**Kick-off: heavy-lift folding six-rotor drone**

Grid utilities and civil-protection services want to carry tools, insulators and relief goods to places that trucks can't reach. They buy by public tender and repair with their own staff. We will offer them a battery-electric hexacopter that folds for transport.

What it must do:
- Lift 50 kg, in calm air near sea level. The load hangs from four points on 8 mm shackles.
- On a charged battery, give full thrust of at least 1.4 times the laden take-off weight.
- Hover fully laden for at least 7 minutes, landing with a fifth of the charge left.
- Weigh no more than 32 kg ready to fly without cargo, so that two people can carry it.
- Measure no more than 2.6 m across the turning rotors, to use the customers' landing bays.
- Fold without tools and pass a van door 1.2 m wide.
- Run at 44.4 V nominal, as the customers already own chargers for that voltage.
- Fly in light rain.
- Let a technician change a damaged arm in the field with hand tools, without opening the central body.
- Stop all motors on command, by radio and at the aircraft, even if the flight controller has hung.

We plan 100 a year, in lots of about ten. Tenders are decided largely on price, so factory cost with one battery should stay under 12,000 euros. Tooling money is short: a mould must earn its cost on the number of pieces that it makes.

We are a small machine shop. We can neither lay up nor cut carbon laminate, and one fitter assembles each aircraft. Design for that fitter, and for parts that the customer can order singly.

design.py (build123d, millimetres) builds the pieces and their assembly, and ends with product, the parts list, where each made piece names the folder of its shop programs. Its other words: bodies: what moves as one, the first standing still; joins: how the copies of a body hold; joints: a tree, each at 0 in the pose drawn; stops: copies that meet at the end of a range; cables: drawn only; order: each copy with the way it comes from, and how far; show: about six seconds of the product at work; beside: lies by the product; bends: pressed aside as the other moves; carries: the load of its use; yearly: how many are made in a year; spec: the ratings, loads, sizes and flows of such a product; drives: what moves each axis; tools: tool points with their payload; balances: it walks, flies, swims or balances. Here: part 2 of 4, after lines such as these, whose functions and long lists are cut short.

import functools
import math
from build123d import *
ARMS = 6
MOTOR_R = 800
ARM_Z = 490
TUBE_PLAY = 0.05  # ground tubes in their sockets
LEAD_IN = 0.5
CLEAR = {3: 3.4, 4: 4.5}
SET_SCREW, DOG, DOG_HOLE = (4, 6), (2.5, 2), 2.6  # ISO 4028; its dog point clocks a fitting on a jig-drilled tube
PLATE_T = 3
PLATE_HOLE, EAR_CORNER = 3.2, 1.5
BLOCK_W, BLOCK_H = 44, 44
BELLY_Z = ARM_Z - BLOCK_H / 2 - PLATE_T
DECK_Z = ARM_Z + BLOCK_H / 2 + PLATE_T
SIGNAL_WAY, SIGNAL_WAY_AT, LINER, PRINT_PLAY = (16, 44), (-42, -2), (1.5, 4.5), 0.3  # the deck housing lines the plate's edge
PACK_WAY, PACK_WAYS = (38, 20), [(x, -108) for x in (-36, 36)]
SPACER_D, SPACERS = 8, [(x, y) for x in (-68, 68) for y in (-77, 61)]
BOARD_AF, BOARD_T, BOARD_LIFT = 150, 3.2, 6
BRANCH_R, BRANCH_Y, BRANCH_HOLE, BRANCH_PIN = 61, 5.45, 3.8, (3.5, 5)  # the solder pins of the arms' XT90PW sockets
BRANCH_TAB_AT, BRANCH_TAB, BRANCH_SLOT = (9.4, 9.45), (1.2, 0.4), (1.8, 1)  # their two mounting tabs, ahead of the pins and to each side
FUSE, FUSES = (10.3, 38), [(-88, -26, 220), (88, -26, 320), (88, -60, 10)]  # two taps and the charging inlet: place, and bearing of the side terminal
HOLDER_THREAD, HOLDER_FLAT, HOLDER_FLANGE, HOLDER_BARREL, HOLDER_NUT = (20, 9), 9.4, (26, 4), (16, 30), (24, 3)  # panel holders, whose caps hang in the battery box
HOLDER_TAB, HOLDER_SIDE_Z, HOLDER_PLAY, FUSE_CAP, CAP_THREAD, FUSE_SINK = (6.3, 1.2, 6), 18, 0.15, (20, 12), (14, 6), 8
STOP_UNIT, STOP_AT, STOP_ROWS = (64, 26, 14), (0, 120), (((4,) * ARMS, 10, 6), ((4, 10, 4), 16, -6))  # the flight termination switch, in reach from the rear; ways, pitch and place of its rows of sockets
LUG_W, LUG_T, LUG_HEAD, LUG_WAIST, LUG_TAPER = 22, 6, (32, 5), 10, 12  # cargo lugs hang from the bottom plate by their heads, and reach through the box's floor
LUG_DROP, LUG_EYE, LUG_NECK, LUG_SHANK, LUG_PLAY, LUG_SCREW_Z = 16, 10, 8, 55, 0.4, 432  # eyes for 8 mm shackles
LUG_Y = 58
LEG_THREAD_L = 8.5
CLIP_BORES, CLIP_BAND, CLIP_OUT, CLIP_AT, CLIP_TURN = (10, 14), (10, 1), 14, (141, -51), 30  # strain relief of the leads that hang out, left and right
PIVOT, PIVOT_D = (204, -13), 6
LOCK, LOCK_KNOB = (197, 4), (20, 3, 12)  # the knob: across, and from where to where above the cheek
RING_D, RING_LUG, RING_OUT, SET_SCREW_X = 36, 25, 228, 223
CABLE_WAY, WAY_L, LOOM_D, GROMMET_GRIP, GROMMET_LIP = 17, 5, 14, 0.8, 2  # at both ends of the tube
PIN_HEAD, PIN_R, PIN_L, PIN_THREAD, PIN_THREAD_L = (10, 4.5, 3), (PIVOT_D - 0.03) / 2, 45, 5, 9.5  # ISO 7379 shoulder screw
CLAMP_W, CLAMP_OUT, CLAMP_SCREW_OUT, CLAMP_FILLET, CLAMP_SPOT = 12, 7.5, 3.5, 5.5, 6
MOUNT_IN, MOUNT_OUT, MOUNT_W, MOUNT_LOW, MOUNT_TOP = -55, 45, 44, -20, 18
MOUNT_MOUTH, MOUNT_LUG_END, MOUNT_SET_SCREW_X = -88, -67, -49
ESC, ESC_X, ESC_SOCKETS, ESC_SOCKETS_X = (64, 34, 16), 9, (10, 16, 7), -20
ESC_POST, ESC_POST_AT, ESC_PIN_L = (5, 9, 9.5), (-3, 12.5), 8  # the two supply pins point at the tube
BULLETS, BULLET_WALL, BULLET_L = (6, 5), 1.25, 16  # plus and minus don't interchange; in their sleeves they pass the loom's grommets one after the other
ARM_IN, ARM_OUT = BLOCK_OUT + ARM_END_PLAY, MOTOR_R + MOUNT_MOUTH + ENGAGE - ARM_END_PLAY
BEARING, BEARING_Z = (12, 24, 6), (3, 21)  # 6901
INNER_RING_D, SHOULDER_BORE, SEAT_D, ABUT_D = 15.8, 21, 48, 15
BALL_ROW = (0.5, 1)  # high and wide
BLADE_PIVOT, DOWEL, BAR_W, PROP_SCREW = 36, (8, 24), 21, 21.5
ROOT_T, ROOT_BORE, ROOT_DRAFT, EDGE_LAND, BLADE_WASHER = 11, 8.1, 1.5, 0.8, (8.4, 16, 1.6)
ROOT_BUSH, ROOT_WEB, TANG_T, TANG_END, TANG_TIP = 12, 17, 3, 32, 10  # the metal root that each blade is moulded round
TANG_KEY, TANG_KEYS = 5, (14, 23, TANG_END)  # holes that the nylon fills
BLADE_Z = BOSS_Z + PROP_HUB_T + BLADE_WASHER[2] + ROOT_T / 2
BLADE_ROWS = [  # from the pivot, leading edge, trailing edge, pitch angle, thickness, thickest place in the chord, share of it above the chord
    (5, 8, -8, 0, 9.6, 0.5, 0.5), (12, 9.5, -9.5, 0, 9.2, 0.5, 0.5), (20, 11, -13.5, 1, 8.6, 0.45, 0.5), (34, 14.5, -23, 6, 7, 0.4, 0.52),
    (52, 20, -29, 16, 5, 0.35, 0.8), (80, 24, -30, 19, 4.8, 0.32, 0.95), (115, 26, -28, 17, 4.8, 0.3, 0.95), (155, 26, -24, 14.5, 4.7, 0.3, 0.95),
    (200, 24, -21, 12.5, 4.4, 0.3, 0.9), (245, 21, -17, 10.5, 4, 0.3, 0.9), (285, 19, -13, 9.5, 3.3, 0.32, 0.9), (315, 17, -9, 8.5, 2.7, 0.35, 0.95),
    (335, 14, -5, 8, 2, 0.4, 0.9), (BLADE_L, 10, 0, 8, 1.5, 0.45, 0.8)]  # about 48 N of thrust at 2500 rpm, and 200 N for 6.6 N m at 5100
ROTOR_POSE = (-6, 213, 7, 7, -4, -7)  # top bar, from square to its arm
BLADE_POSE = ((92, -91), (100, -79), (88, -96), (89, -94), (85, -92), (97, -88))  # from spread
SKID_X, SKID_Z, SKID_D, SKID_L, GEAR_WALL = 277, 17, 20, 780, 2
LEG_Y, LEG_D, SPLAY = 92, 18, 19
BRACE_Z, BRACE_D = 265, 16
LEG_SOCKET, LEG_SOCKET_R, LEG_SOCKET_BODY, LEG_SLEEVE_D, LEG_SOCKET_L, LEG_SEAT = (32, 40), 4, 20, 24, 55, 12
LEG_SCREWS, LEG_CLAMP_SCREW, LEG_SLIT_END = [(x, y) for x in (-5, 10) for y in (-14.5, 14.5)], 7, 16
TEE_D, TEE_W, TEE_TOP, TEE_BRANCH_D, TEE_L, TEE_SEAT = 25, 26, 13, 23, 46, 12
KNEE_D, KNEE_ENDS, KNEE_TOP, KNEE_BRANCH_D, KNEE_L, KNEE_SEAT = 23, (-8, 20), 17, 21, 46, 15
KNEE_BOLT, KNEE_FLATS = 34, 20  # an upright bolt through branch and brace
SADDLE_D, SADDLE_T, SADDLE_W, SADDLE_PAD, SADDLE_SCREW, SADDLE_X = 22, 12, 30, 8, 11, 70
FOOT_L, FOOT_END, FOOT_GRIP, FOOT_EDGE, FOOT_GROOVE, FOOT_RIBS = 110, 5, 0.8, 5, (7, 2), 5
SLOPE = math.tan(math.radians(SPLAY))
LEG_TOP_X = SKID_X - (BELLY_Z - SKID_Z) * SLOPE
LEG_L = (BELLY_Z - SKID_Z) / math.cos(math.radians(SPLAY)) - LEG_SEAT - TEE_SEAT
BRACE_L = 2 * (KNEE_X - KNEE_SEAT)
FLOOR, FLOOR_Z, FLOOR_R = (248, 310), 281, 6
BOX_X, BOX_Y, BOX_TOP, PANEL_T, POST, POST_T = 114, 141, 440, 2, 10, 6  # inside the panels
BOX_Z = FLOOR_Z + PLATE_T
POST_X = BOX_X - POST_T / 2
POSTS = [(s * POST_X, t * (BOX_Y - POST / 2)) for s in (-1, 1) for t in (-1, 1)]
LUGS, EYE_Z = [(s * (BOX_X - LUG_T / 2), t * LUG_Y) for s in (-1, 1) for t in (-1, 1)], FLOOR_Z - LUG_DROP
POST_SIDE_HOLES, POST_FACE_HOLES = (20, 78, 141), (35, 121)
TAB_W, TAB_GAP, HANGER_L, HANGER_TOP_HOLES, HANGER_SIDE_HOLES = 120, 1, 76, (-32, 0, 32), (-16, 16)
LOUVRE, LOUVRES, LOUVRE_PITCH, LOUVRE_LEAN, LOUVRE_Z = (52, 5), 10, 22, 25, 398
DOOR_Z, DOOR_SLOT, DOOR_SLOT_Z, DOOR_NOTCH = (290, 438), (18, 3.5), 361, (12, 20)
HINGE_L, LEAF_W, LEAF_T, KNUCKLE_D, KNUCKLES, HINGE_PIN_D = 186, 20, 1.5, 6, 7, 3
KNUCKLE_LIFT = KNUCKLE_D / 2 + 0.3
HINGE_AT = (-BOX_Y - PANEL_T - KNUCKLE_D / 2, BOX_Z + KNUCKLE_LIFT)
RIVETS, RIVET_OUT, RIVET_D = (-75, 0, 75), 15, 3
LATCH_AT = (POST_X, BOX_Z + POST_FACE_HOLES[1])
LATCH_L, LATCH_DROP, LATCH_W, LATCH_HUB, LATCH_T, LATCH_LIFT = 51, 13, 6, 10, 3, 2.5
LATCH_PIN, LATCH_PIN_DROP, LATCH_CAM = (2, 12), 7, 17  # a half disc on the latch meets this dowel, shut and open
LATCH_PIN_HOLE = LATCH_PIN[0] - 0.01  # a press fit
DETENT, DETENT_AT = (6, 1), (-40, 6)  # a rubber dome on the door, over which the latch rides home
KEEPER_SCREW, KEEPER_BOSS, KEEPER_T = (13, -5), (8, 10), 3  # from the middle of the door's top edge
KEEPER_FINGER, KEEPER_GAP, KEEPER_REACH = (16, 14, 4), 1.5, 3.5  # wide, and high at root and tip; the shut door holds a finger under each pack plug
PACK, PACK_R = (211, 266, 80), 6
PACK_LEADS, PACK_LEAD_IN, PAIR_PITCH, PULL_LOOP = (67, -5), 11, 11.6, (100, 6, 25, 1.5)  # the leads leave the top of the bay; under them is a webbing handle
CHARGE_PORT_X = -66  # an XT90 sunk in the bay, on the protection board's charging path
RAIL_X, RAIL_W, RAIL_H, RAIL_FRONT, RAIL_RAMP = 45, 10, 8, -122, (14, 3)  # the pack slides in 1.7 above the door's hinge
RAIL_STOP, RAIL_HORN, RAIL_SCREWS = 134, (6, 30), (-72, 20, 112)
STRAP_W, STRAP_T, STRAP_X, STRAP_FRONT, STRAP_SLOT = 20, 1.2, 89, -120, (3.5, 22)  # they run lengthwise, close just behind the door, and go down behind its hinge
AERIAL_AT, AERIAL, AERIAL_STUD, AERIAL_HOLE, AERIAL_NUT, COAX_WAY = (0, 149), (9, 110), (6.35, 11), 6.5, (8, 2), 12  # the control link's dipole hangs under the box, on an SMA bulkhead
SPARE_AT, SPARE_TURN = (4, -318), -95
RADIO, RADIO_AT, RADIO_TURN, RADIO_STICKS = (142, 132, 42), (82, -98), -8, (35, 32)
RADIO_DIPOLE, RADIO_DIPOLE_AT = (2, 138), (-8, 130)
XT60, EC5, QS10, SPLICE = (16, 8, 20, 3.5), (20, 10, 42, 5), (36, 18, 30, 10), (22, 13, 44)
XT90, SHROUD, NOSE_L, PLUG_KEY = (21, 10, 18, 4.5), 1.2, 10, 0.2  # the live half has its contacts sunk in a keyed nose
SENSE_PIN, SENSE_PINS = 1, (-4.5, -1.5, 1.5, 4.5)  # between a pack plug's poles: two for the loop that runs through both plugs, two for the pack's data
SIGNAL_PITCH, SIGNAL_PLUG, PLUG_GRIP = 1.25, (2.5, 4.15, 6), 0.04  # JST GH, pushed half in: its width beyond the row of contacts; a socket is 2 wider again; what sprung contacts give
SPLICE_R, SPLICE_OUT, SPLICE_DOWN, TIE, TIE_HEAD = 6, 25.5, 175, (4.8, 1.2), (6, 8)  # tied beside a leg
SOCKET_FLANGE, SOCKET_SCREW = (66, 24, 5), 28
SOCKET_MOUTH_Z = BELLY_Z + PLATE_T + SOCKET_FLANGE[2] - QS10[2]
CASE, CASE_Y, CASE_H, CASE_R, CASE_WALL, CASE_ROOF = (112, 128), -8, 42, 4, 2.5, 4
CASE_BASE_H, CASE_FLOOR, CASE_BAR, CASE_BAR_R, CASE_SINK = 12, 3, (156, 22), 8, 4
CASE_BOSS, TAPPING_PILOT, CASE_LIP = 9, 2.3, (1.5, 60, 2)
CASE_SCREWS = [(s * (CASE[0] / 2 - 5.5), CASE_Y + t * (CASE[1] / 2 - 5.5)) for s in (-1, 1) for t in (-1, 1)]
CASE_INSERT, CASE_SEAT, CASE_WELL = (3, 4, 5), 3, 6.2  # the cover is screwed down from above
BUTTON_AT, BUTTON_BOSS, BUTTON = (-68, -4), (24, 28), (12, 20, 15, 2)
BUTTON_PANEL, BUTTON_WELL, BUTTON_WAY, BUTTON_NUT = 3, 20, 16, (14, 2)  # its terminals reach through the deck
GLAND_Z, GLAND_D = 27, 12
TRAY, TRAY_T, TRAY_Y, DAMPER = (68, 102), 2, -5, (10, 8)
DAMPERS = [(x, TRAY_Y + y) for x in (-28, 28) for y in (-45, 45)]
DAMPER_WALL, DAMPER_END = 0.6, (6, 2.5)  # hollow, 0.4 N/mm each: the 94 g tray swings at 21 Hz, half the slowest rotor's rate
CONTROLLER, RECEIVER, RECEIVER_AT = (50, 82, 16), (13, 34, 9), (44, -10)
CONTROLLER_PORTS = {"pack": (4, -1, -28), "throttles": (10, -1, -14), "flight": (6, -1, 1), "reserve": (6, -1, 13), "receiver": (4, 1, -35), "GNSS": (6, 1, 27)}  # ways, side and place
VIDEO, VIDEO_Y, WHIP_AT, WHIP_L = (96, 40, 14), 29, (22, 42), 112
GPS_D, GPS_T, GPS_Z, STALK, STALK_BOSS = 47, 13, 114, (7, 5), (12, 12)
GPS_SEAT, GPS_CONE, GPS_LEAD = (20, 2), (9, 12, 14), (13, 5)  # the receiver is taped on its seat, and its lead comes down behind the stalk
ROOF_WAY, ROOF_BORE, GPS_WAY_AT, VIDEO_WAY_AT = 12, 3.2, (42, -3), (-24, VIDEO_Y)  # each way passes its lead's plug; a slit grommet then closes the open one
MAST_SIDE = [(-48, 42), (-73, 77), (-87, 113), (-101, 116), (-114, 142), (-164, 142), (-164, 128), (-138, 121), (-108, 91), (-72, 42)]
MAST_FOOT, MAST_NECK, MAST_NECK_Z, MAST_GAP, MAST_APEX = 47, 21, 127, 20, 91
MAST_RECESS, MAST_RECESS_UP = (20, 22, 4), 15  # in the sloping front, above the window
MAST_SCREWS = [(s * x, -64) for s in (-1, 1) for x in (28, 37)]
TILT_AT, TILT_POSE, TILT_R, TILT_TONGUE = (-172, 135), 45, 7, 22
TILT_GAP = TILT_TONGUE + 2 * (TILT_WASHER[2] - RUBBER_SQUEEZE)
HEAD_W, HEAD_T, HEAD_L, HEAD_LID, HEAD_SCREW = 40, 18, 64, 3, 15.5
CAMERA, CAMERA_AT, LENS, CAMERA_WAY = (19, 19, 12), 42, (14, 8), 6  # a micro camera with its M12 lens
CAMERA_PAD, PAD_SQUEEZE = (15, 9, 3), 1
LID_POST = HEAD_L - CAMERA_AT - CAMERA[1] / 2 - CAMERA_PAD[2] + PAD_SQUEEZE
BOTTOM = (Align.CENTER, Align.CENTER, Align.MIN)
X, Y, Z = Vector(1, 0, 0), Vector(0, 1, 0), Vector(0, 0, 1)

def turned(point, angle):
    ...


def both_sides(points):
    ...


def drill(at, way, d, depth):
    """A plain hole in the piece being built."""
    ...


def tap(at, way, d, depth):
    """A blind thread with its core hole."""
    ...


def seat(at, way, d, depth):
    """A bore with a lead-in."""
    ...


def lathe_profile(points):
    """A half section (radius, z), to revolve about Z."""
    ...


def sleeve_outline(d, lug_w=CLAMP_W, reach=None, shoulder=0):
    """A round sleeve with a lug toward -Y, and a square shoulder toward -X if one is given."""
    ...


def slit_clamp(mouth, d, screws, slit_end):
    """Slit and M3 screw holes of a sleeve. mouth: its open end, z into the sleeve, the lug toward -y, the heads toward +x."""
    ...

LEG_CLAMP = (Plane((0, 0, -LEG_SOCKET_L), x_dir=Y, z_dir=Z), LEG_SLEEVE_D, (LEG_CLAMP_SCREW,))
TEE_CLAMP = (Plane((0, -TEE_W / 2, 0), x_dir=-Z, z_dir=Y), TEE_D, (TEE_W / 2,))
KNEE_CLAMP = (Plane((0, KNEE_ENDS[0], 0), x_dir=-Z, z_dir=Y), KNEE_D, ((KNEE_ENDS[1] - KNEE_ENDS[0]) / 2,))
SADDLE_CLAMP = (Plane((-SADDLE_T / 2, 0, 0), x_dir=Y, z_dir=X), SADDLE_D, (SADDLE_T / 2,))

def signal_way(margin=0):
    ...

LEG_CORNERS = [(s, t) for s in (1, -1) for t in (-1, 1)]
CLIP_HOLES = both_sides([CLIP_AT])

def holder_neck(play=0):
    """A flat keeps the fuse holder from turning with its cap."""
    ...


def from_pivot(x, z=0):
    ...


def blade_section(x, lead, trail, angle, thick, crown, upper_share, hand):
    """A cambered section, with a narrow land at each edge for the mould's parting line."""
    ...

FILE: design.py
def root_metal():
    """Bush, web and tang, before the bush is bored."""
    with BuildPart() as root:
        with BuildSketch() as web:
            Circle(ROOT_WEB / 2)
            with Locations((TANG_END, 0)):
                Circle(TANG_TIP / 2)
            lean = math.degrees(math.acos((ROOT_WEB - TANG_TIP) / 2 / TANG_END))
            (ax, ay), (bx, by) = turned((ROOT_WEB / 2, 0), lean), turned((TANG_TIP / 2, 0), lean)
            Polygon((ax, -ay), (TANG_END + bx, -by), (TANG_END + bx, by), (ax, ay), align=None)
            with Locations([(x, 0) for x in TANG_KEYS]):
                Circle(TANG_KEY / 2, mode=Mode.SUBTRACT)
        extrude(web.sketch, amount=TANG_T / 2, both=True)
        Cylinder(ROOT_BUSH / 2, ROOT_T)
    return root.part


def make_blade_root():
    """It takes the blade's 3.2 kN from the pin; the nylon is keyed through its tang and looped round its bush."""
    metal = root_metal()
    with BuildPart() as root:
        add(metal)
        for side in (-1, 1):
            seat((0, 0, side * ROOT_T / 2), Z * -side, ROOT_BORE, ROOT_T)
    return root.part


def blade_outside(hand):
    rim, top = BAR_W / 2, ROOT_T / 2
    face = rim - top * math.tan(math.radians(ROOT_DRAFT))
    with BuildPart() as part:
        revolve(lathe_profile([(0, -top), (face, -top), (rim, -EDGE_LAND), (rim, EDGE_LAND), (face, top), (0, top)]), Axis.Z)
        add(Solid.make_loft([blade_section(*row, hand) for row in BLADE_ROWS]))
    return part.part


def blade(hand):
    outside, metal = blade_outside(hand), root_metal()
    with BuildPart() as part:
        add(outside)
        add(metal, mode=Mode.SUBTRACT)
    return part.part


def make_blade_ccw():
    return blade(1)


def make_blade_cw():
    return blade(-1)


# ================================================================ landing gear
LEG_SOCKET_TOP = Plane((0, 0, 0), x_dir=(1, 0, -SLOPE), z_dir=(SLOPE, 0, 1))  # lies against the bottom plate


def make_leg_socket():
    with BuildPart() as socket:
        with BuildSketch(Plane.XY.offset(-LEG_SOCKET_BODY)):
            with Locations((LEG_SLEEVE_D / 2 + CLAMP_OUT, 0)):
                RectangleRounded(*LEG_SOCKET, LEG_SOCKET_R, align=(Align.MAX, Align.CENTER))
        extrude(amount=2 * LEG_SOCKET_BODY)
        split(bisect_by=LEG_SOCKET_TOP, keep=Keep.BOTTOM)
        extrude(LEG_CLAMP[0] * sleeve_outline(LEG_SLEEVE_D), amount=LEG_SOCKET_L - LEG_SOCKET_BODY)
        seat((0, 0, -LEG_SOCKET_L), Z, LEG_D, LEG_SOCKET_L - LEG_SEAT)
        for x, y in LEG_SCREWS:
            tap(LEG_SOCKET_TOP.from_local_coords((x, y, 0)), -LEG_SOCKET_TOP.z_dir, 4, LEG_THREAD_L)
        slit_clamp(*LEG_CLAMP, LEG_SLIT_END)
    return socket.part


def make_skid_tee():
    with BuildPart() as tee:
        extrude(TEE_CLAMP[0] * sleeve_outline(TEE_D, shoulder=TEE_TOP), amount=TEE_W)
        Cylinder(TEE_BRANCH_D / 2, TEE_L, align=BOTTOM)
        seat((0, 0, TEE_L), -Z, LEG_D, TEE_L - TEE_SEAT)
        seat((0, TEE_W / 2, 0), -Y, SKID_D, TEE_W)
        seat((0, -TEE_W / 2, 0), Y, SKID_D, TEE_W)
        drill((0, 0, 0), -X, SET_SCREW[0], TEE_D)
        slit_clamp(*TEE_CLAMP, TEE_W)
    return tee.part


KNEE_BRANCH = Plane((0, 0, 0), x_dir=X, z_dir=(0, SLOPE, 1))  # along the brace; the leg runs along Y
KNEE_BOLT_HEAD = Plane(KNEE_BRANCH.from_local_coords((0, KNEE_FLATS / 2, KNEE_BOLT)), x_dir=X, z_dir=KNEE_BRANCH.y_dir)


def make_brace_tee():
    width = KNEE_ENDS[1] - KNEE_ENDS[0]
    with BuildPart() as tee:
        extrude(KNEE_CLAMP[0] * sleeve_outline(KNEE_D, shoulder=KNEE_L), amount=width)
        split(bisect_by=KNEE_BRANCH.offset(KNEE_TOP), keep=Keep.BOTTOM)
        with BuildSketch(KNEE_BRANCH.offset(KNEE_TOP)):
            Circle(KNEE_BRANCH_D / 2)
            Rectangle(2 * KNEE_BRANCH_D, KNEE_FLATS, mode=Mode.INTERSECT)
        extrude(amount=KNEE_L - KNEE_TOP)
        seat(KNEE_BRANCH.offset(KNEE_L).origin, -KNEE_BRANCH.z_dir, BRACE_D, KNEE_L - KNEE_SEAT)
        seat((0, KNEE_ENDS[1], 0), -Y, LEG_D, width)
        seat((0, KNEE_ENDS[0], 0), Y, LEG_D, width)
        drill(KNEE_BOLT_HEAD.origin, -KNEE_BOLT_HEAD.z_dir, PLATE_HOLE, KNEE_FLATS)
        slit_clamp(*KNEE_CLAMP, width)
    return tee.part


def make_saddle():
    top = FLOOR_Z - BRACE_Z
    with BuildPart() as saddle:
        with BuildSketch(SADDLE_CLAMP[0]) as outline:
            add(sleeve_outline(SADDLE_D))
            Polygon((-SADDLE_D / 2, 0), (SADDLE_D / 2, 0), (SADDLE_W / 2, top - SADDLE_PAD), (SADDLE_W / 2, top), (-SADDLE_W / 2, top), (-SADDLE_W / 2, top - SADDLE_PAD), align=None)
        extrude(amount=SADDLE_T)
        seat((-SADDLE_T / 2, 0, 0), X, BRACE_D, SADDLE_T)
        seat((SADDLE_T / 2, 0, 0), -X, BRACE_D, SADDLE_T)
        for side in (-1, 1):
            tap((0, side * SADDLE_SCREW, top), -Z, 3, 6)
        slit_clamp(*SADDLE_CLAMP, SADDLE_T)
    return saddle.part


def make_skid_sleeve():
    with BuildPart() as sleeve:
        Cylinder(SKID_Z, FOOT_L, align=BOTTOM)
        fillet(sleeve.edges().group_by(Axis.Z)[-1], FOOT_EDGE)
        fillet(sleeve.edges().group_by(Axis.Z)[0], FOOT_EDGE / 2)
        with BuildSketch(Plane.XZ):
            with Locations([(SKID_Z + FOOT_GROOVE[0] / 2 - FOOT_GROOVE[1], FOOT_L * k / FOOT_RIBS) for k in range(1, FOOT_RIBS)]):
                Circle(FOOT_GROOVE[0] / 2)
        revolve(axis=Axis.Z, mode=Mode.SUBTRACT)
        seat((0, 0, 0), Z, SKID_D - FOOT_GRIP, FOOT_L - FOOT_END)
    return sleeve.part


def make_tube(d, wall, length, holes=(), bolts=()):
    """holes: where along it the set screws' points enter, in one line on its +X side; bolts go through both walls."""
    with BuildPart() as tube:
        with BuildSketch():
            Circle((d - TUBE_PLAY) / 2)
            Circle(d / 2 - wall, mode=Mode.SUBTRACT)
        extrude(amount=length)
        for along in holes:
            drill((0, 0, along), X, DOG_HOLE, d)
        for along in bolts:
            drill((-d / 2, 0, along), X, PLATE_HOLE, d)
    return tube.part


ARM_HOLES = (SET_SCREW_X - ARM_IN, MOTOR_R + MOUNT_SET_SCREW_X - ARM_IN)
BRACE_HOLES = (KNEE_BOLT - KNEE_SEAT, BRACE_L - KNEE_BOLT + KNEE_SEAT)
SKID_HOLES = (SKID_L / 2 - LEG_Y, SKID_L / 2 + LEG_Y)


# ================================================================ battery box
SADDLES = [(s * SADDLE_X, t * LEG_Y) for t in (-1, 1) for s in (-1, 1)]
SADDLE_HOLES = [(x, y + s * SADDLE_SCREW) for x, y in SADDLES for s in (-1, 1)]
FLOOR_RIVETS = [(x, HINGE_AT[0] + RIVET_OUT) for x in RIVETS]
DOOR_RIVETS = [(x, HINGE_AT[1] + RIVET_OUT) for x in RIVETS]
KEEPER_HOLE = (KEEPER_SCREW[0], DOOR_Z[1] + KEEPER_SCREW[1])
SIDE_HOLES = [(t * (BOX_Y - POST / 2), BOX_Z + z) for t in (-1, 1) for z in POST_SIDE_HOLES] + [(y, BELLY_Z - POST / 2) for y in HANGER_SIDE_HOLES]
BACK_HOLES = [(s * POST_X, BOX_Z + z) for s in (-1, 1) for z in POST_FACE_HOLES]
RAIL_HOLES = [(s * RAIL_X, y) for s in (-1, 1) for y in RAIL_SCREWS]


def make_box_floor():
    with BuildPart() as floor:
        with BuildSketch():
            RectangleRounded(*FLOOR, FLOOR_R)
            with Locations(both_sides([(STRAP_X, STRAP_FRONT - STRAP_T), (STRAP_X, RAIL_STOP + STRAP_T)])):
                SlotOverall(STRAP_SLOT[1] + STRAP_SLOT[0], STRAP_SLOT[0], mode=Mode.SUBTRACT)
            with Locations(LUGS):
                RectangleRounded(LUG_T + LUG_PLAY, LUG_W + 6 * LUG_PLAY, 4 * LUG_PLAY, mode=Mode.SUBTRACT)
        extrude(amount=PLATE_T)
        with Locations(POSTS + SADDLE_HOLES + FLOOR_RIVETS + RAIL_HOLES):
            Hole(PLATE_HOLE / 2)
        with Locations(AERIAL_AT):
            Hole(AERIAL_HOLE / 2)
    return floor.part

def make_box_side():
    """Drawn flat, as are the back and the door: y is the height above the box's floor."""
    high = BOX_TOP - BOX_Z
    with BuildPart() as side:
        with BuildSketch() as outline:
            Rectangle(2 * BOX_Y, high, align=(Align.CENTER, Align.MIN))
            Rectangle(TAB_W, BELLY_Z - TAB_GAP - BOX_Z, align=(Align.CENTER, Align.MIN))
            fillet([v for v in outline.vertices() if abs(v.X) < TAB_W and v.Y > 1], 4)
            with Locations((0, LOUVRE_Z - BOX_Z)):
                with GridLocations(LOUVRE_PITCH, 0, LOUVRES, 1):
                    SlotOverall(*LOUVRE, rotation=90 - LOUVRE_LEAN, mode=Mode.SUBTRACT)
        extrude(amount=PANEL_T)
        with Locations([(y, z - BOX_Z) for y, z in SIDE_HOLES] + [(t * LUG_Y, LUG_SCREW_Z - BOX_Z) for t in (-1, 1)]):
            Hole(PLATE_HOLE / 2)
    return side.part


def make_box_back():
    with BuildPart() as back:
        Box(2 * (BOX_X + PANEL_T), BOX_TOP - BOX_Z, PANEL_T, align=(Align.CENTER, Align.MIN, Align.MIN))
        with Locations([(x, z - BOX_Z) for x, z in BACK_HOLES]):
            Hole(PLATE_HOLE / 2)
    return back.part


def make_box_door():
    with BuildPart() as door:
        with BuildSketch():
            with Locations((0, DOOR_Z[0] - BOX_Z)):
                RectangleRounded(2 * BOX_X, DOOR_Z[1] - DOOR_Z[0], 2, align=(Align.CENTER, Align.MIN))
            with Locations((BOX_X, LATCH_AT[1] - BOX_Z)):
                RectangleRounded(2 * DOOR_NOTCH[0], DOOR_NOTCH[1], 3, mode=Mode.SUBTRACT)
            with Locations((0, DOOR_SLOT_Z - BOX_Z)):
                SlotOverall(*DOOR_SLOT, mode=Mode.SUBTRACT)
        extrude(amount=PANEL_T)
        with Locations([(x, z - BOX_Z) for x, z in DOOR_RIVETS + [KEEPER_HOLE]]):
            Hole(PLATE_HOLE / 2)
    return door.part


def make_plug_keeper():
    """It hooks over the door's top edge, where its origin lies. The door doesn't shut on a plug that isn't home."""
    (wide, root, tip), (plug_x, plug_y) = KEEPER_FINGER, PACK_WAYS[1]
    top, reach = SOCKET_MOUTH_Z - QS10[2] - KEEPER_GAP - DOOR_Z[1], BOX_Y + plug_y - QS10[1] / 2 + KEEPER_REACH
    with BuildPart() as keeper:
        with BuildSketch(Plane.YZ):
            Polygon((0, top - root), (KEEPER_T, top - root), (KEEPER_T, PANEL_T), (-PANEL_T, PANEL_T), (-PANEL_T, 0), (0, 0), align=None)
        extrude(amount=plug_x + wide / 2, both=True)
        with BuildSketch(*(Plane.YZ.offset(x) for x, _ in PACK_WAYS)) as finger:
            Polygon((KEEPER_T, top - root), (reach, top - tip), (reach, top), (KEEPER_T, top), align=None)
            chamfer(finger.vertices().group_by(Axis.X)[-1], LEAD_IN)
        extrude(amount=wide / 2, both=True)
        with BuildSketch(Plane.XZ):
            with Locations(KEEPER_SCREW):
                Circle(KEEPER_BOSS[0] / 2)
        extrude(amount=-KEEPER_BOSS[1])
        drill((KEEPER_SCREW[0], 0, KEEPER_SCREW[1]), Y, TAPPING_PILOT, KEEPER_BOSS[1])
    return keeper.part


LATCH_PIN_Z, LATCH_PIN_SINK = POST_FACE_HOLES[1] - LATCH_PIN_DROP, LATCH_PIN[1] - LATCH_LIFT - LATCH_T


def make_box_post():
    with BuildPart() as post:
        Box(POST_T, POST, BOX_TOP - BOX_Z, align=BOTTOM)
        tap((0, 0, 0), Z, 3, 8)
        for z in POST_SIDE_HOLES:
            drill((-POST_T / 2, 0, z), X, 3, POST_T)
        for z in POST_FACE_HOLES:
            drill((0, -POST / 2, z), Y, 3, POST)
        drill((0, -POST / 2, LATCH_PIN_Z), Y, LATCH_PIN_HOLE, POST)
    return post.part


def make_hanger():
    with BuildPart() as hanger:
        Box(POST, HANGER_L, POST)
        for y in HANGER_TOP_HOLES:
            drill((0, y, -POST / 2), Z, 3, POST)
        for y in HANGER_SIDE_HOLES:
            drill((-POST / 2, y, 0), X, 3, POST)
    return hanger.part


def make_latch():
    with BuildPart() as latch:
        with BuildSketch():
            Circle(LATCH_CAM / 2)
            with Locations((-LATCH_PIN[0] / 2, 0)):
                Rectangle(LATCH_CAM, LATCH_CAM, align=(Align.MIN, Align.CENTER), mode=Mode.SUBTRACT)
            Circle(LATCH_HUB / 2)
            with Locations((-LATCH_L / 2, 0)):
                SlotCenterToCenter(LATCH_L, LATCH_W)
            with Locations((-LATCH_L, -LATCH_DROP / 2)):
                SlotCenterToCenter(LATCH_DROP, LATCH_W, rotation=90)
            Circle(CLEAR[3] / 2, mode=Mode.SUBTRACT)
        extrude(amount=LATCH_T)
    return latch.part


def make_hinge_leaf(on_door):
    """Half of a piano hinge along X; the floor's leaf carries the pin."""
    step, r = HINGE_L / KNUCKLES, KNUCKLE_D / 2
    with BuildPart() as leaf:
        with BuildSketch(Plane.YZ):
            Circle(r)
            with Locations((r - LEAF_T, 0) if on_door else (0, -KNUCKLE_LIFT)):
                Rectangle(*((LEAF_T, LEAF_W) if on_door else (LEAF_W, LEAF_T)), align=Align.MIN)
        extrude(amount=HINGE_L / 2, both=True)
        for k in range(not on_door, KNUCKLES, 2):
            drill((k * step - HINGE_L / 2 - 0.2, 0, 0), X, KNUCKLE_D + 0.6, step + 0.4)
        if on_door:
            drill((-HINGE_L / 2, 0, 0), X, HINGE_PIN_D + 0.1, HINGE_L)
        else:
            Cylinder(HINGE_PIN_D / 2, HINGE_L, rotation=(0, 90, 0))
        for x in RIVETS:
            drill((x, 0, RIVET_OUT) if on_door else (x, RIVET_OUT, 0), Y if on_door else -Z, PLATE_HOLE, KNUCKLE_D)
    return leaf.part


def make_pack_rail():
    """Drawn flat: x runs into the box, y up. A ramp in front, and a horn that stops the pack."""
    end = RAIL_STOP + RAIL_HORN[0]
    with BuildPart() as rail:
        with BuildSketch() as side:
            Polygon((RAIL_FRONT, 0), (end, 0), (end, RAIL_HORN[1]), (RAIL_STOP, RAIL_HORN[1]), (RAIL_STOP, RAIL_H),
                    (RAIL_FRONT + RAIL_RAMP[0], RAIL_H), (RAIL_FRONT, RAIL_H - RAIL_RAMP[1]), align=None)
            fillet(side.vertices().group_by(Axis.Y)[-1] + [side.vertices().sort_by_distance((RAIL_STOP, RAIL_H))[0]], 3)
        extrude(amount=RAIL_W)
        for along in RAIL_SCREWS:
            drill((along, 0, RAIL_W / 2), Y, TAPPING_PILOT, RAIL_H)
    return rail.part


def on_bay(length, x, z=0):
    """A place on top of a pack's end bay."""
    return (x, length / 2 - PACK_LEAD_IN, PACK[2] + z)


def make_pack(length):
    """Its leads, its charging port and its handle are at the +Y end."""
    wide, out, high, thick = PULL_LOOP
    well, port = slab(XT90[0] + 2 * PRINT_PLAY, XT90[1] + 2 * PRINT_PLAY, NOSE_L, XT90[1] / 3), live_half(*XT90)
    with BuildPart() as pack:
        Box(PACK[0], length, PACK[2], align=BOTTOM)
        fillet(pack.edges(), PACK_R)
        with BuildSketch(Plane.XY.offset((PACK[2] - high) / 2)):
            with Locations((0, length / 2)):
                SlotOverall(wide, 2 * out)
                SlotOverall(wide - 2 * thick, 2 * (out - thick), mode=Mode.SUBTRACT)
        extrude(amount=high)
        with Locations(on_bay(length, CHARGE_PORT_X, -NOSE_L)):
            add(well, mode=Mode.SUBTRACT)
            add(port)
    return pack.part


def make_strap():
    front, high = RAIL_STOP - PACK[1], RAIL_H + PACK[2]
    with BuildPart() as strap:
        with BuildSketch(Plane.YZ) as side:
            Polygon((STRAP_FRONT, -PLATE_T), (RAIL_STOP, -PLATE_T), (RAIL_STOP, high), (front, high), (front, RAIL_H), (STRAP_FRONT, 0), align=None)
            fillet(side.vertices().group_by(Axis.Y)[-1], PACK_R)
            inside = side.face()
            offset(amount=STRAP_T)
            add(inside, mode=Mode.SUBTRACT)
        extrude(amount=STRAP_W / 2, both=True)
    return strap.part


# ================================================================ deck housing
def make_case_base():
    with BuildPart() as base:
        with BuildSketch():
            with Locations((0, CASE_Y)):
                RectangleRounded(*CASE, CASE_R)
            with Locations([(0, y) for y in sorted({y for _, y in SPACERS})]):
                RectangleRounded(*CASE_BAR, CASE_BAR_R)
            with Locations((BUTTON_AT[0] + 2, BUTTON_AT[1])):
                RectangleRounded(BUTTON_BOSS[0] + 4, BUTTON_BOSS[1], CASE_BAR_R)
        extrude(amount=CASE_BASE_H)
        chamfer(base.faces().sort_by(Axis.Z)[0].edges(), LEAD_IN)
        with BuildSketch(Plane.XY.offset(CASE_BASE_H)):  # lips that locate the cover
            with Locations((0, CASE_Y)):
                with GridLocations(CASE[0] - 2 * CASE_WALL - CASE_LIP[0] - 0.6, 0, 2, 1):
                    Rectangle(*CASE_LIP[:2])
        extrude(amount=CASE_LIP[2])
        with BuildSketch(Plane.XY.offset(CASE_FLOOR)):
            with Locations((0, CASE_Y)):
                Rectangle(CASE[0] - 2 * (CASE_WALL + CASE_LIP[0]) - 0.6, CASE[1] - 2 * CASE_WALL)
            with Locations(CASE_SCREWS):
                Rectangle(CASE_BOSS + 2, CASE_BOSS + 2, mode=Mode.SUBTRACT)
        extrude(amount=CASE_BASE_H, mode=Mode.SUBTRACT)
        extrude(signal_way(LINER[0]), amount=-LINER[1])
        extrude(Pos(0, 0, CASE_FLOOR) * signal_way(), amount=-CASE_FLOOR - LINER[1], mode=Mode.SUBTRACT)
        with Locations([(x, y, CASE_BASE_H) for x, y in SPACERS]):
            CounterBoreHole(CLEAR[3] / 2, 3.5, CASE_SINK)
        for x, y in CASE_SCREWS:
            drill((x, y, CASE_BASE_H), -Z, CASE_INSERT[1], CASE_INSERT[2] + 2)
        with Locations([Location((x, y, 0), (180, 0, 0)) for x, y in DAMPERS]):
            CounterSinkHole(CLEAR[3] / 2, 3.4, CASE_FLOOR, 90)
        seat((*BUTTON_AT, CASE_BASE_H), -Z, BUTTON[0] + PRINT_PLAY, CASE_BASE_H)
        drill((*BUTTON_AT, 0), Z, BUTTON_WELL, CASE_BASE_H - BUTTON_PANEL)
    return base.part


def make_case_cover():
    roof = CASE_H - CASE_ROOF
    with BuildPart() as cover:
        with BuildSketch(Plane.XY.offset(CASE_BASE_H)):
            with Locations((0, CASE_Y)):
                RectangleRounded(*CASE, CASE_R)
        extrude(amount=CASE_H - CASE_BASE_H)
        chamfer(cover.edges().group_by(Axis.Z)[-1], LEAD_IN)
        with BuildSketch(Plane.XY.offset(CASE_BASE_H)):
            with Locations((0, CASE_Y)):
                Rectangle(CASE[0] - 2 * CASE_WALL, CASE[1] - 2 * CASE_WALL)
            with Locations(CASE_SCREWS):
                RectangleRounded(CASE_BOSS, CASE_BOSS, 2, mode=Mode.SUBTRACT)
        extrude(amount=roof - CASE_BASE_H, mode=Mode.SUBTRACT)
        with Locations((0, 0, CASE_H)):
            Cylinder(STALK_BOSS[0] / 2, STALK_BOSS[1], align=BOTTOM)
        seat((0, 0, CASE_H + STALK_BOSS[1]), -Z, STALK[0] + 0.2, STALK_BOSS[1])
        for x, y in (GPS_WAY_AT, VIDEO_WAY_AT):
            drill((x, y, roof), Z, ROOF_WAY, CASE_ROOF)
        drill((0, CASE_Y - CASE[1] / 2, GLAND_Z), Y, GLAND_D + 0.3, CASE_WALL)
        for x, y in CASE_SCREWS:
            drill((x, y, CASE_BASE_H), Z, CLEAR[3], CASE_SEAT)
            drill((x, y, CASE_BASE_H + CASE_SEAT), Z, CASE_WELL, CASE_H)
        for x, y in MAST_SCREWS:
            drill((x, y, roof), Z, CLEAR[3], CASE_ROOF)
    return cover.part


def make_camera_mast():
    top, chin, knee = MAST_SIDE[4][1], Vector(0, *MAST_SIDE[7]), Vector(0, *MAST_SIDE[8])
    slope = (chin - knee).normalized()
    with BuildPart() as mast:
        with BuildSketch(Plane.YZ):
            Polygon(*MAST_SIDE, align=None)
        extrude(amount=MAST_FOOT, both=True)
        with BuildSketch(Plane.XZ):
            Polygon((MAST_GAP, CASE_H), (MAST_FOOT, CASE_H), (MAST_NECK, MAST_NECK_Z), (MAST_NECK, top), (-MAST_NECK, top), (-MAST_NECK, MAST_NECK_Z),
                    (-MAST_FOOT, CASE_H), (-MAST_GAP, CASE_H), (0, MAST_APEX), align=None)
        extrude(amount=-TILT_AT[0], mode=Mode.INTERSECT)
        with BuildSketch(Plane.YZ):
            with Locations((TILT_AT[0] + TILT_R, TILT_AT[1])):
                SlotCenterToCenter(2 * TILT_R, 2 * TILT_R)
        extrude(amount=TILT_TONGUE / 2, both=True)
        with BuildSketch(Plane(knee + slope * MAST_RECESS_UP, x_dir=X, z_dir=X.cross(slope))):
            RectangleRounded(*MAST_RECESS[:2], 3)
        extrude(amount=-MAST_RECESS[2], mode=Mode.SUBTRACT)
        drill((-MAST_NECK, *TILT_AT), X, CLEAR[4], 2 * MAST_NECK)
        drill((0, (MAST_SIDE[4][0] + MAST_SIDE[5][0]) / 2 + 15, top), -Z, 4, 8)
        for x, y in MAST_SCREWS:
            drill((x, y, CASE_H), Z, TAPPING_PILOT, 11)
    return mast.part


def make_camera_head():
    """Y runs from the tilt axis to the lid; the lens looks along +Z."""
    root = TILT_R + 1
    with BuildPart() as head:
        with BuildSketch(Plane.YZ):
            Circle(TILT_R)
            Polygon((0, -TILT_R), (root, -TILT_R), (HEAD_L, -TILT_R), (HEAD_L, HEAD_T - TILT_R), (2 * root, HEAD_T - TILT_R), (root, TILT_R), (0, TILT_R), align=None)
        extrude(amount=HEAD_W / 2, both=True)
        Box(TILT_GAP, 2 * root, 2 * HEAD_T, mode=Mode.SUBTRACT)
        with Locations((0, CAMERA_AT - CAMERA[1] / 2, HEAD_T / 2 - TILT_R)):
            Box(CAMERA[0] + 0.4, HEAD_L, CAMERA[2] + 0.4, align=(Align.CENTER, Align.MIN, Align.CENTER), mode=Mode.SUBTRACT)
        with BuildSketch():  # the lens slides in along this slot
            with Locations((0, HEAD_L)):
                SlotCenterToCenter(2 * (HEAD_L - CAMERA_AT), LENS[0] + 2 * PRINT_PLAY, rotation=90)
        extrude(amount=HEAD_T, mode=Mode.SUBTRACT)
        drill((0, 3 * root, 0), Z, CAMERA_WAY, HEAD_T)
        drill((0, 3 * root - CAMERA_WAY / 2, HEAD_T / 2 - TILT_R), Y, CAMERA_WAY + 4, CAMERA[1])
        drill((-HEAD_W / 2, 0, 0), X, CLEAR[4], HEAD_W)
        for side in (-1, 1):
            drill((side * HEAD_SCREW, HEAD_L, HEAD_T / 2 - TILT_R), -Y, TAPPING_PILOT, 9)
    return head.part


def make_camera_lid():
    with BuildPart() as lid:
        with BuildSketch():
            RectangleRounded(HEAD_W, HEAD_T, 1)
        extrude(amount=HEAD_LID)
        Box(*CAMERA_PAD[:2], LID_POST, align=(Align.CENTER, Align.CENTER, Align.MAX))  # its foam pad keeps the camera on its seat
        with BuildSketch(Plane.XZ.offset(HEAD_T / 2)):  # a tongue that shuts the lens's slot
            Rectangle(LENS[0], HEAD_L - CAMERA_AT - LENS[0] / 4, align=(Align.CENTER, Align.MAX))
            with Locations((0, CAMERA_AT - HEAD_L)):
                Circle(LENS[0] / 2 + PRINT_PLAY, mode=Mode.SUBTRACT)
        extrude(amount=(CAMERA[2] - HEAD_T) / 2 + PRINT_PLAY)
        with Locations((-HEAD_SCREW, 0), (HEAD_SCREW, 0)):
            Hole(CLEAR[3] / 2)
    return lid.part


def make_tray():
    with BuildPart() as tray:
        with BuildSketch():
            RectangleRounded(*TRAY, 5)
        extrude(amount=TRAY_T)
        with Locations([(x, y - TRAY_Y) for x, y in DAMPERS]):
            Hole(PLATE_HOLE / 2)
    return tray.part


# ================================================================ bought parts
def washer(bore, d, t):
    with BuildPart() as part:
        with BuildSketch():
            Circle(d / 2)
            Circle(bore / 2, mode=Mode.SUBTRACT)
        extrude(amount=t)
    return part.part


def slab(length, width, height, corner=2):
    with BuildPart() as part:
        with BuildSketch():
            RectangleRounded(length, width, corner)
        extrude(amount=height)
    return part.part


def round_part(points):
    with BuildPart() as part:
        revolve(lathe_profile(points), Axis.Z)
    return part.part


HEADS = {"ISO4762": {3: (5.5, 3, 2.5), 4: (7, 4, 3), 5: (8.5, 5, 4)}, "ISO7380": {3: (5.7, 1.65, 2), 4: (7.6, 2.2, 2.5)},
         "ISO10642": {3: (6.7, 0, 2)}, "ISO4028": {4: (4, 0, 2)}, "TAPPING": {2.9: (5.5, 2.4, 2)}}  # across, high, key


@functools.cache
def screw(standard, d, length):
    across, high, key = HEADS[standard][d]
    r, rim = d / 2, across / 2
    head = {"ISO4762": [(r, 0), (rim, 0), (rim, 0.9 * high), (0.9 * rim, high)], "ISO10642": [(r, r - rim), (rim, 0)], "ISO4028": [(r, 0)]}.get(
        standard, [(r, 0), (rim, 0), (rim, 0.2 * high), (0.8 * rim, 0.65 * high), (0.48 * rim, high)])
    tip = [(DOG[0] / 2, -length), (DOG[0] / 2, DOG[1] - length), (r, DOG[1] - length)] if standard == "ISO4028" else [(0.77 * r, -length), (r, 0.24 * r - length)]
    with BuildPart() as part:
        revolve(lathe_profile([(0, -length), *tip, *head, (0, high)]), Axis.Z)
        with BuildSketch(Plane.XY.offset(high)):
            RegularPolygon(key / 2, 6, major_radius=False)
        extrude(amount=-0.5 * key, mode=Mode.SUBTRACT)
    return part.part


def lock_nut(d, flats, body, high):
    with BuildPart() as nut:
        with BuildSketch():
            RegularPolygon(flats / 2, 6, major_radius=False)
        extrude(amount=body)
        Cylinder(0.46 * flats, high, align=BOTTOM)
        Hole(d / 2)
    return nut.part


def thin_nut(d, flats, high):
    with BuildPart() as nut:
        with BuildSketch():
            RegularPolygon(flats / 2, 6, major_radius=False)
        extrude(amount=high)
        Hole(d / 2)
    return nut.part


def make_case_insert():
    bore, d, length = CASE_INSERT
    return round_part([(bore / 2, 0), (bore / 2, -length), (d / 2, -length), (d / 2, 0)])


def bearing_ring(outer):
    bore, d, wide = BEARING
    seat_r, r, half = (d / 2, INNER_RING_D / 2 + 0.2, BALL_ROW[1] / 2) if outer else (bore / 2, INNER_RING_D / 2, BALL_ROW[1] / 2 + 0.01)
    return round_part([(seat_r, 0), (r, 0), (r, wide / 2 - half), (r - BALL_ROW[0], wide / 2 - half), (r - BALL_ROW[0], wide / 2 + half), (r, wide / 2 + half), (r, wide), (seat_r, wide)])


def dowel(d, length):
    r, c = d / 2, d / 10
    return round_part([(0, 0), (r - c, 0), (r, c), (r, length - c), (r - c, length), (0, length)])


def make_hinge_pin():
    (across, high, key), crest, end = PIN_HEAD, PIN_THREAD / 2, -PIN_L - PIN_THREAD_L
    with BuildPart() as pin:
        revolve(lathe_profile([(0, end), (crest - LEAD_IN, end), (crest, end + LEAD_IN), (crest, -PIN_L), (PIN_R, -PIN_L), (PIN_R, 0),
                               (across / 2, 0), (across / 2, high - LEAD_IN), (across / 2 - LEAD_IN, high), (0, high)]), Axis.Z)
        with BuildSketch(Plane.XY.offset(high)):
            RegularPolygon(key / 2, 6, major_radius=False)
        extrude(amount=-0.8 * key, mode=Mode.SUBTRACT)
    return pin.part


def rivet(grip):
    r = RIVET_D / 2
    return round_part([(0, 1.8), (1.7, 1.3), (2.65, 0), (r, 0), (r, -grip), (2.65, -grip), (1.7, -grip - 1.3), (0, -grip - 1.8)])


def grommet(hole, bore, length):
    """Its lip stands on z = 0."""
    r, lip = (hole + GROMMET_GRIP) / 2, hole / 2 + GROMMET_LIP
    return round_part([(bore / 2, -length), (r - LEAD_IN, -length), (r, LEAD_IN - length), (r, 0), (lip, 0), (lip, GROMMET_LIP), (bore / 2, GROMMET_LIP)])


ESC_SIGNAL = Location(Plane((ESC_SOCKETS_X - ESC_SOCKETS[0] / 2, 0, ESC[2] + ESC_SOCKETS[2] / 2), x_dir=Y, z_dir=-X))
ESC_PINS = [Location(Plane((ESC_POST_AT[0], s * ESC_POST_AT[1], ESC[2] + ESC_POST[2] / 2), z_dir=-X)) for s in (-1, 1)]


def make_speed_controller():
    """The block on top holds the signal socket and, opposite, the three phase sockets; a supply pin stands on each side of it."""
    with BuildPart() as controller:
        add(slab(*ESC))
        with Locations((ESC_SOCKETS_X, 0, ESC[2])):
            Box(*ESC_SOCKETS, align=BOTTOM)
        for pin, d in zip(ESC_PINS, BULLETS):
            with Locations(pin.position):
                Box(*ESC_POST, align=(Align.MIN, Align.CENTER, Align.CENTER))
            with Locations(pin):
                Cylinder((d + PLUG_GRIP) / 2, ESC_PIN_L, align=BOTTOM)
    return with_sockets(controller.part, [(4, ESC_SIGNAL)])


def make_bullet(d):
    """A socket in its sleeve, with its mouth on z = 0."""
    r, out = d / 2, d / 2 + BULLET_WALL
    return round_part([(r + LEAD_IN, 0), (out, 0), (out, BULLET_L - 1), (out - 1, BULLET_L), (0, BULLET_L), (0, ESC_PIN_L + 1), (r, ESC_PIN_L + 1), (r, LEAD_IN)])


FUSE_Z = -HOLDER_FLANGE[1] - FUSE_SINK


def make_fuse_holder():
    """Its flange lies under z = 0. The supply comes to the terminal at its end, so that the cap's side is dead once the fuse is out."""
    (flange_d, flange_t), (barrel_d, barrel_l), (wide, thick, high) = HOLDER_FLANGE, HOLDER_BARREL, HOLDER_TAB
    neck = holder_neck()
    with BuildPart() as holder:
        Cylinder(flange_d / 2, flange_t, align=(Align.CENTER, Align.CENTER, Align.MAX))
        extrude(neck, amount=HOLDER_THREAD[1])
        Cylinder(barrel_d / 2, barrel_l, align=BOTTOM)
        with Locations((0, 0, barrel_l + high / 2)):
            Box(thick, wide, high)
        with Locations((barrel_d / 2, 0, HOLDER_SIDE_Z)):
            Box(2 * thick, wide, high)
        drill((0, 0, -flange_t), Z, CAP_THREAD[0], CAP_THREAD[1] + 2)
        drill((0, 0, FUSE_Z), Z, FUSE[0] + 2 * HOLDER_PLAY, FUSE[1])
    return holder.part


def make_fuse_cap():
    (across, high), (d, long) = FUSE_CAP, CAP_THREAD
    with BuildPart() as cap:
        with BuildSketch():
            Circle(across / 2)
            with PolarLocations(across / 2 + 1, 8):
                Circle(2, mode=Mode.SUBTRACT)
        extrude(amount=-high)
        Cylinder(d / 2, long, align=BOTTOM)
        drill((0, 0, -FUSE_SINK), Z, FUSE[0] + HOLDER_PLAY, FUSE_SINK + long)
    return cap.part


def make_lead_tie():
    """Round a leg and the splice beside it."""
    with BuildPart() as tie:
        with BuildSketch():
            Circle((LEG_D - TUBE_PLAY) / 2)
            with Locations((0, -SPLICE_OUT)):
                RectangleRounded(*SPLICE[:2], SPLICE_R)
            loop = make_hull(mode=Mode.PRIVATE)
            offset(loop, amount=TIE[1])
            add(loop, mode=Mode.SUBTRACT)
        extrude(amount=TIE[0])
        with Locations((LEG_D / 2 + TIE[1] / 4, 0, TIE[0] / 2)):
            Box(*TIE_HEAD, TIE_HEAD[1], align=(Align.MIN, Align.CENTER, Align.CENTER))
    return tie.part


def make_cable_clip(bore):
    """A P-clip; its screw stands on the origin, and the leads run along Y."""
    wide, thick = CLIP_BAND
    with BuildPart() as clip:
        with BuildSketch(Plane.XZ):
            with Locations((-wide / 2, 0)):
                Rectangle(CLIP_OUT + wide / 2, 2 * thick, align=Align.MIN)
            with Locations((CLIP_OUT, bore / 2 + thick)):
                Circle(bore / 2 + thick)
                Circle(bore / 2, mode=Mode.SUBTRACT)
        extrude(amount=wide / 2, both=True)
        Hole(CLEAR[3] / 2)
    return clip.part


def make_gland():
    with BuildPart() as gland:
        with BuildSketch():
            RegularPolygon(7.5, 6, major_radius=False)
        extrude(amount=3.5)
        revolve(lathe_profile([(0, -8), (6, -8), (6, 5.5), (8.3, 5.5), (8.3, 16), (6, 22), (0, 22)]), Axis.Z)
        Hole(2.5)
    return gland.part


def make_gps():
    with BuildPart() as puck:
        Cylinder(GPS_D / 2, GPS_T, align=BOTTOM)
        fillet(puck.edges().filter_by(GeomType.CIRCLE), GPS_T / 2 - 1)
    return puck.part


def make_gps_seat():
    (across, thick), (low_d, high_d, long), bore = GPS_SEAT, GPS_CONE, STALK[0] + 0.1
    return round_part([(bore / 2, -long), (low_d / 2, -long), (high_d / 2, -thick), (across / 2, -thick), (across / 2, 0), (0, 0), (0, -thick), (bore / 2, -thick)])


def make_whip():
    """An SMA plug, a semi-rigid stem and the radome."""
    return round_part([(0, 0), (4, 0), (4, 14), (2.5, 40), (1.3, 46), (1.3, WHIP_L - 14), (5, WHIP_L - 12), (5.5, WHIP_L - 3), (4, WHIP_L), (0, WHIP_L)])


def make_video():
    with BuildPart() as video:
        Box(*VIDEO, align=BOTTOM)
        chamfer(video.edges().filter_by(Axis.Z), 3)
        chamfer(video.edges().group_by(Axis.Z)[-1], 1)
    return video.part


def make_camera():
    with BuildPart() as camera:
        Box(*CAMERA)
        with Locations((0, 0, CAMERA[2] / 2)):
            Cylinder(LENS[0] / 2, LENS[1], align=BOTTOM)
        with Locations((0, 0, CAMERA[2] / 2 + LENS[1])):
            CounterSinkHole(LENS[0] / 5, LENS[0] / 2 - 1, 2, 130)
    return camera.part


def make_damper():
    """A hollow silicone ball between two threaded ends."""
    (across, high), (end_d, end_h) = DAMPER, DAMPER_END
    with BuildPart() as damper:
        with Locations((0, 0, high / 2)):
            Sphere(across / 2)
            Sphere(across / 2 - DAMPER_WALL, mode=Mode.SUBTRACT)
            Box(across, across, high, mode=Mode.INTERSECT)
        with Locations((0, 0, 0), (0, 0, high - end_h)):
            Cylinder(end_d / 2, end_h, align=BOTTOM)
        Hole(3 / 2)
    return damper.part


def make_button():
    d, long, bezel, high = BUTTON
    return round_part([(0, -long), (d / 4, -long), (d / 4, 5 - long), (d / 2, 5 - long), (d / 2, 0), (bezel / 2, 0), (bezel / 2 - 1, high), (4, high), (4, high + 2), (0, high + 2)])


def make_aerial():
    """It hangs from z = 0, where its stud passes through the floor."""
    (d, long), (stud, stud_l) = AERIAL, AERIAL_STUD
    return round_part([(0, -long), (d / 2 - 2, -long), (d / 2 - 1, 2 - long), (d / 2, -12), (d / 2, 0), (stud / 2, 0), (stud / 2, stud_l), (0, stud_l)])


def make_detent():
    d, high = DETENT
    return round_part([(0, 0), (d / 2, 0), (d / 3, 0.7 * high), (d / 8, high), (0, high)])


CONTROLLER_SOCKETS = [(ways, Location(Plane((s * CONTROLLER[0] / 2, y, CONTROLLER[2] / 2), x_dir=Y, z_dir=X * s))) for ways, s, y in CONTROLLER_PORTS.values()]
STOP_SOCKETS = [(ways, Pos((i - (len(row) - 1) / 2) * pitch, y, STOP_UNIT[2])) for row, pitch, y in STOP_ROWS for i, ways in enumerate(row)]  # the arms; button, throttles, receiver


def make_signal_plug(ways, less=0):
    """The face of its socket lies on z = 0."""
    ends, thick, long = SIGNAL_PLUG
    wide = (ways - 1) * SIGNAL_PITCH + ends
    with BuildPart() as plug:
        Box(wide - less, thick - less, long)
        chamfer(plug.edges().filter_by(Axis.Z).sort_by_distance((wide, thick, 0))[0], 1)
    return plug.part


def with_sockets(case, sockets):
    plugs = [place * make_signal_plug(ways, PLUG_GRIP) for ways, place in sockets]
    with BuildPart() as unit:
        add(case)
        add(plugs, mode=Mode.SUBTRACT)
    return unit.part


def make_plug(wide, thick, long, contact):
    """A two-pole socket; its leads enter at z = 0."""
    with BuildPart() as plug:
        with BuildSketch():
            RectangleRounded(wide, thick, thick / 3)
        extrude(amount=long)
        for side in (-1, 1):
            drill((side * wide / 4.4, 0, long), -Z, contact, long / 2)
    return plug.part


def plug_nose(wide, thick):
    """One end is pointed, so that it goes in one way only."""
    with BuildSketch() as nose:
        Rectangle(wide - 2 * SHROUD, thick - 2 * SHROUD)
        fillet(nose.vertices().group_by(Axis.X)[0], thick / 3 - SHROUD)
        chamfer(nose.vertices().group_by(Axis.X)[-1], PLUG_KEY * thick)
    return nose.sketch

def live_half(wide, thick, long, contact):
    """Its body lies below z = 0 and its nose above, with both contacts sunk in it."""
    body, nose = slab(wide, thick, long, thick / 3), plug_nose(wide, thick)
    with BuildPart() as half:
        with Locations((0, 0, -long)):
            add(body)
        extrude(nose, amount=NOSE_L)
        for side in (-1, 1):
            drill((side * wide / 4.4, 0, NOSE_L), -Z, contact, NOSE_L + 2)
    return half.part


def dead_half(wide, thick, long, contact):
    """Its mouth lies on z = 0, and both pins stand within its shroud."""
    body, nose = slab(wide, thick, long, thick / 3), plug_nose(wide, thick)
    with BuildPart() as half:
        add(body)
        extrude(nose, amount=NOSE_L, mode=Mode.SUBTRACT)
        with Locations([(side * wide / 4.4, 0, 1) for side in (-1, 1)]):
            Cylinder((contact + PLUG_GRIP) / 2, NOSE_L, align=BOTTOM)
    return half.part


def make_pack_plug():
    half = live_half(*QS10)
    with BuildPart() as plug:
        add(half)
        for y in SENSE_PINS:
            drill((0, y, NOSE_L), -Z, SENSE_PIN, NOSE_L / 2)
    return plug.part


def make_pack_socket():
    """The signal pins are short, so that they are the last to meet and the first to part."""
    half, flange, under = dead_half(*QS10), slab(*SOCKET_FLANGE, 5), QS10[2] - SOCKET_FLANGE[2]
    with BuildPart() as socket:
        add(half)
        with Locations([(0, y, NOSE_L) for y in SENSE_PINS]):
            Cylinder(SENSE_PIN / 2, NOSE_L / 2 - 1, align=(Align.CENTER, Align.CENTER, Align.MAX))
        with Locations((0, 0, under)):
            add(flange)
        for side in (-1, 1):
            drill((side * SOCKET_SCREW, 0, under), Z, 3, SOCKET_FLANGE[2])
    return socket.part


def make_branch_socket():
    """It lies on the board with its nose over the edge; its solder pins and tabs point along -Y."""
    half = live_half(*XT90)
    with BuildPart() as socket:
        add(half)
        with Locations([(side * BRANCH_Y, -XT90[1] / 4, BRANCH_R - BOARD_AF / 2) for side in (-1, 1)]):
            Cylinder(BRANCH_PIN[0] / 2, XT90[1] / 4 + BRANCH_PIN[1], align=BOTTOM, rotation=(90, 0, 0))
        with Locations([(side * BRANCH_TAB_AT[1], 0, BRANCH_R + BRANCH_TAB_AT[0] - BOARD_AF / 2) for side in (-1, 1)]):
            Box(BRANCH_TAB[1], XT90[1] / 2 + BRANCH_PIN[1], BRANCH_TAB[0], align=(Align.CENTER, Align.MAX, Align.CENTER))
    return socket.part


def make_radio():
    wide, deep, high = RADIO
    with BuildPart() as radio:
        with BuildSketch() as outline:
            Polygon((10 - wide / 2, -deep / 2), (wide / 2 - 10, -deep / 2), (wide / 2, deep / 2 - 20), (wide / 4, deep / 2), (-wide / 4, deep / 2), (-wide / 2, deep / 2 - 20), align=None)
            fillet(outline.vertices(), 16)
        extrude(amount=high)
        fillet(radio.edges().group_by(Axis.Z)[-1], 7)
        with Locations((0, -deep / 4, high)):
            Box(58, 34, 3, mode=Mode.SUBTRACT)  # display
        for side in (-1, 1):
            with Locations((side * RADIO_STICKS[0], RADIO_STICKS[1], high)):
                Cylinder(23, 3)  # gimbal's ring
                Cylinder(20, 12, mode=Mode.SUBTRACT)
                Cylinder(3, 36)
            with Locations((side * 47, -deep / 4, high)):
                with GridLocations(0, 13, 1, 3):
                    Box(13, 9, 4)  # keys
            with Locations((side * 7, RADIO_STICKS[1] - 22, high), (side * 26, RADIO_STICKS[1] - 31, high)):
                Box(7, 7, 6)  # trims
            with Locations((side * 30, deep / 2 - 8, high)):
                Cylinder(1.5, 30)  # switch
        with BuildSketch(Plane.XY.offset(high - 14)):  # the long-range module's dipole
            with Locations(RADIO_DIPOLE_AT):
                Rectangle(4, RADIO_DIPOLE_AT[1], align=(Align.CENTER, Align.MAX))
                SlotOverall(*RADIO_DIPOLE[::-1])
        extrude(amount=-RADIO_DIPOLE[0])
        with BuildSketch(Plane.XY.offset(high - 13)):  # antenna
            with Locations((10, deep / 2 - 5)):
                Rectangle(7, 115, align=(Align.CENTER, Align.MIN))
            with Locations((10, deep / 2 + 110)):
                SlotOverall(56, 12)
        extrude(amount=9)
    return radio.part


# ================================================================ places
def facing(at, way):
    return Location(Plane(at, z_dir=way))


def on_arm(k, x=0, y=0, z=0):
    """A place on arm k: x along it from the hub's axis, z above its own axis."""
    return Rot(0, 0, 360 / ARMS * k) * Pos(x, y, ARM_Z + z)


def spot(place, point=(0, 0, 0)):
    return [round(v, 3) for v in (place * Pos(point)).position]


def way(place, direction=Z):
    return [round(v, 5) for v in (place * Pos(direction)).position - place.position]


EACH = range(ARMS)
HINGES = [on_arm(k, PIVOT[0]) for k in EACH]
MOUNTS = [on_arm(k, MOTOR_R) for k in EACH]
MOTORS = [m * Pos(0, 0, MOUNT_TOP) for m in MOUNTS]
ROTORS = [m * Rot(0, 0, turn) for m, turn in zip(MOTORS, ROTOR_POSE)]
PIVOTS = [r * Pos(0, s * BLADE_PIVOT, 0) for r in ROTORS for s in (1, -1)]
BLADES = [ROTORS[k] * Pos(0, s * BLADE_PIVOT, BLADE_Z) * Rot(0, 0, 90 * s + fold) for k in EACH for s, fold in zip((1, -1), BLADE_POSE[k])]
LEGS = [Pos(s * LEG_TOP_X, t * LEG_Y, BELLY_Z) * Rot(0, 0, 90 - 90 * s) * Rot(0, -SPLAY, 0) for s, t in LEG_CORNERS]
TEES = [leg * Pos(0, 0, -LEG_SEAT - LEG_L - TEE_SEAT) for leg in LEGS]
KNEES = [leg * Location(Plane((0, 0, -(BELLY_Z - BRACE_Z) / math.cos(math.radians(SPLAY))), x_dir=-Y, z_dir=-X)) for leg in LEGS]
DECK = Pos(0, 0, DECK_Z)
HEAD = DECK * Pos(0, *TILT_AT) * Rot(180 - TILT_POSE, 0, 0)
LID = HEAD * Pos(0, HEAD_L, HEAD_T / 2 - TILT_R) * Rot(-90, 0, 0)
FRONT = Pos(0, -BOX_Y, 0) * Rot(90, 0, 0)  # x across the door, y up, z out of it
LATCH = FRONT * Pos(*LATCH_AT, 0)
SPARE = Pos(*SPARE_AT, 0) * Rot(0, 0, SPARE_TURN)
TRAY_Z = CASE_FLOOR + DAMPER[1]
BOARD_Z = BELLY_Z + PLATE_T + BOARD_LIFT
LOCK_AT = (from_pivot(*LOCK)[0], -BLOCK_W / 2, LOCK[1])
LOCKS = [h * facing(LOCK_AT, -Y) for h in HINGES]
PIN_SEATS, NUT_SEATS = ([h * facing((0, s * BLOCK_W / 2, PIVOT[1]), Y * s) for h in HINGES] for s in (-1, 1))
PAYLOAD_PLUGS = [facing((-156, -112, 487), (-1, 1, 0)), facing((-166, -84, 464), (-0.3, -0.8, -0.6)), facing((-164, -118, 420), (0.3, 0, -1)), facing((190, -116, 408), (1, 0, -0.9))]
SPLICE_AT = LEGS[0] * Location(Plane((0, -SPLICE_OUT, -SPLICE_DOWN), x_dir=X, z_dir=-Z))
INLET_PLUGS = [Location(Plane((x, -114, 172), x_dir=X, z_dir=(lean, 0, -1))) for x, lean in ((195, 0.2), (225, 0.45))]
CLIPS = [Pos(x, y, BELLY_Z + PLATE_T) * Rot(0, 0, -90 - math.copysign(CLIP_TURN, x)) for x, y in CLIP_HOLES]
HOLDERS = [Pos(x, y, BELLY_Z) * Rot(0, 0, bearing) for x, y, bearing in FUSES]
PACK_PLUGS = [Pos(x, y, SOCKET_MOUTH_Z) * Rot(0, 0, 180 * (x < 0)) for x, y in PACK_WAYS]  # plus lies inboard on both
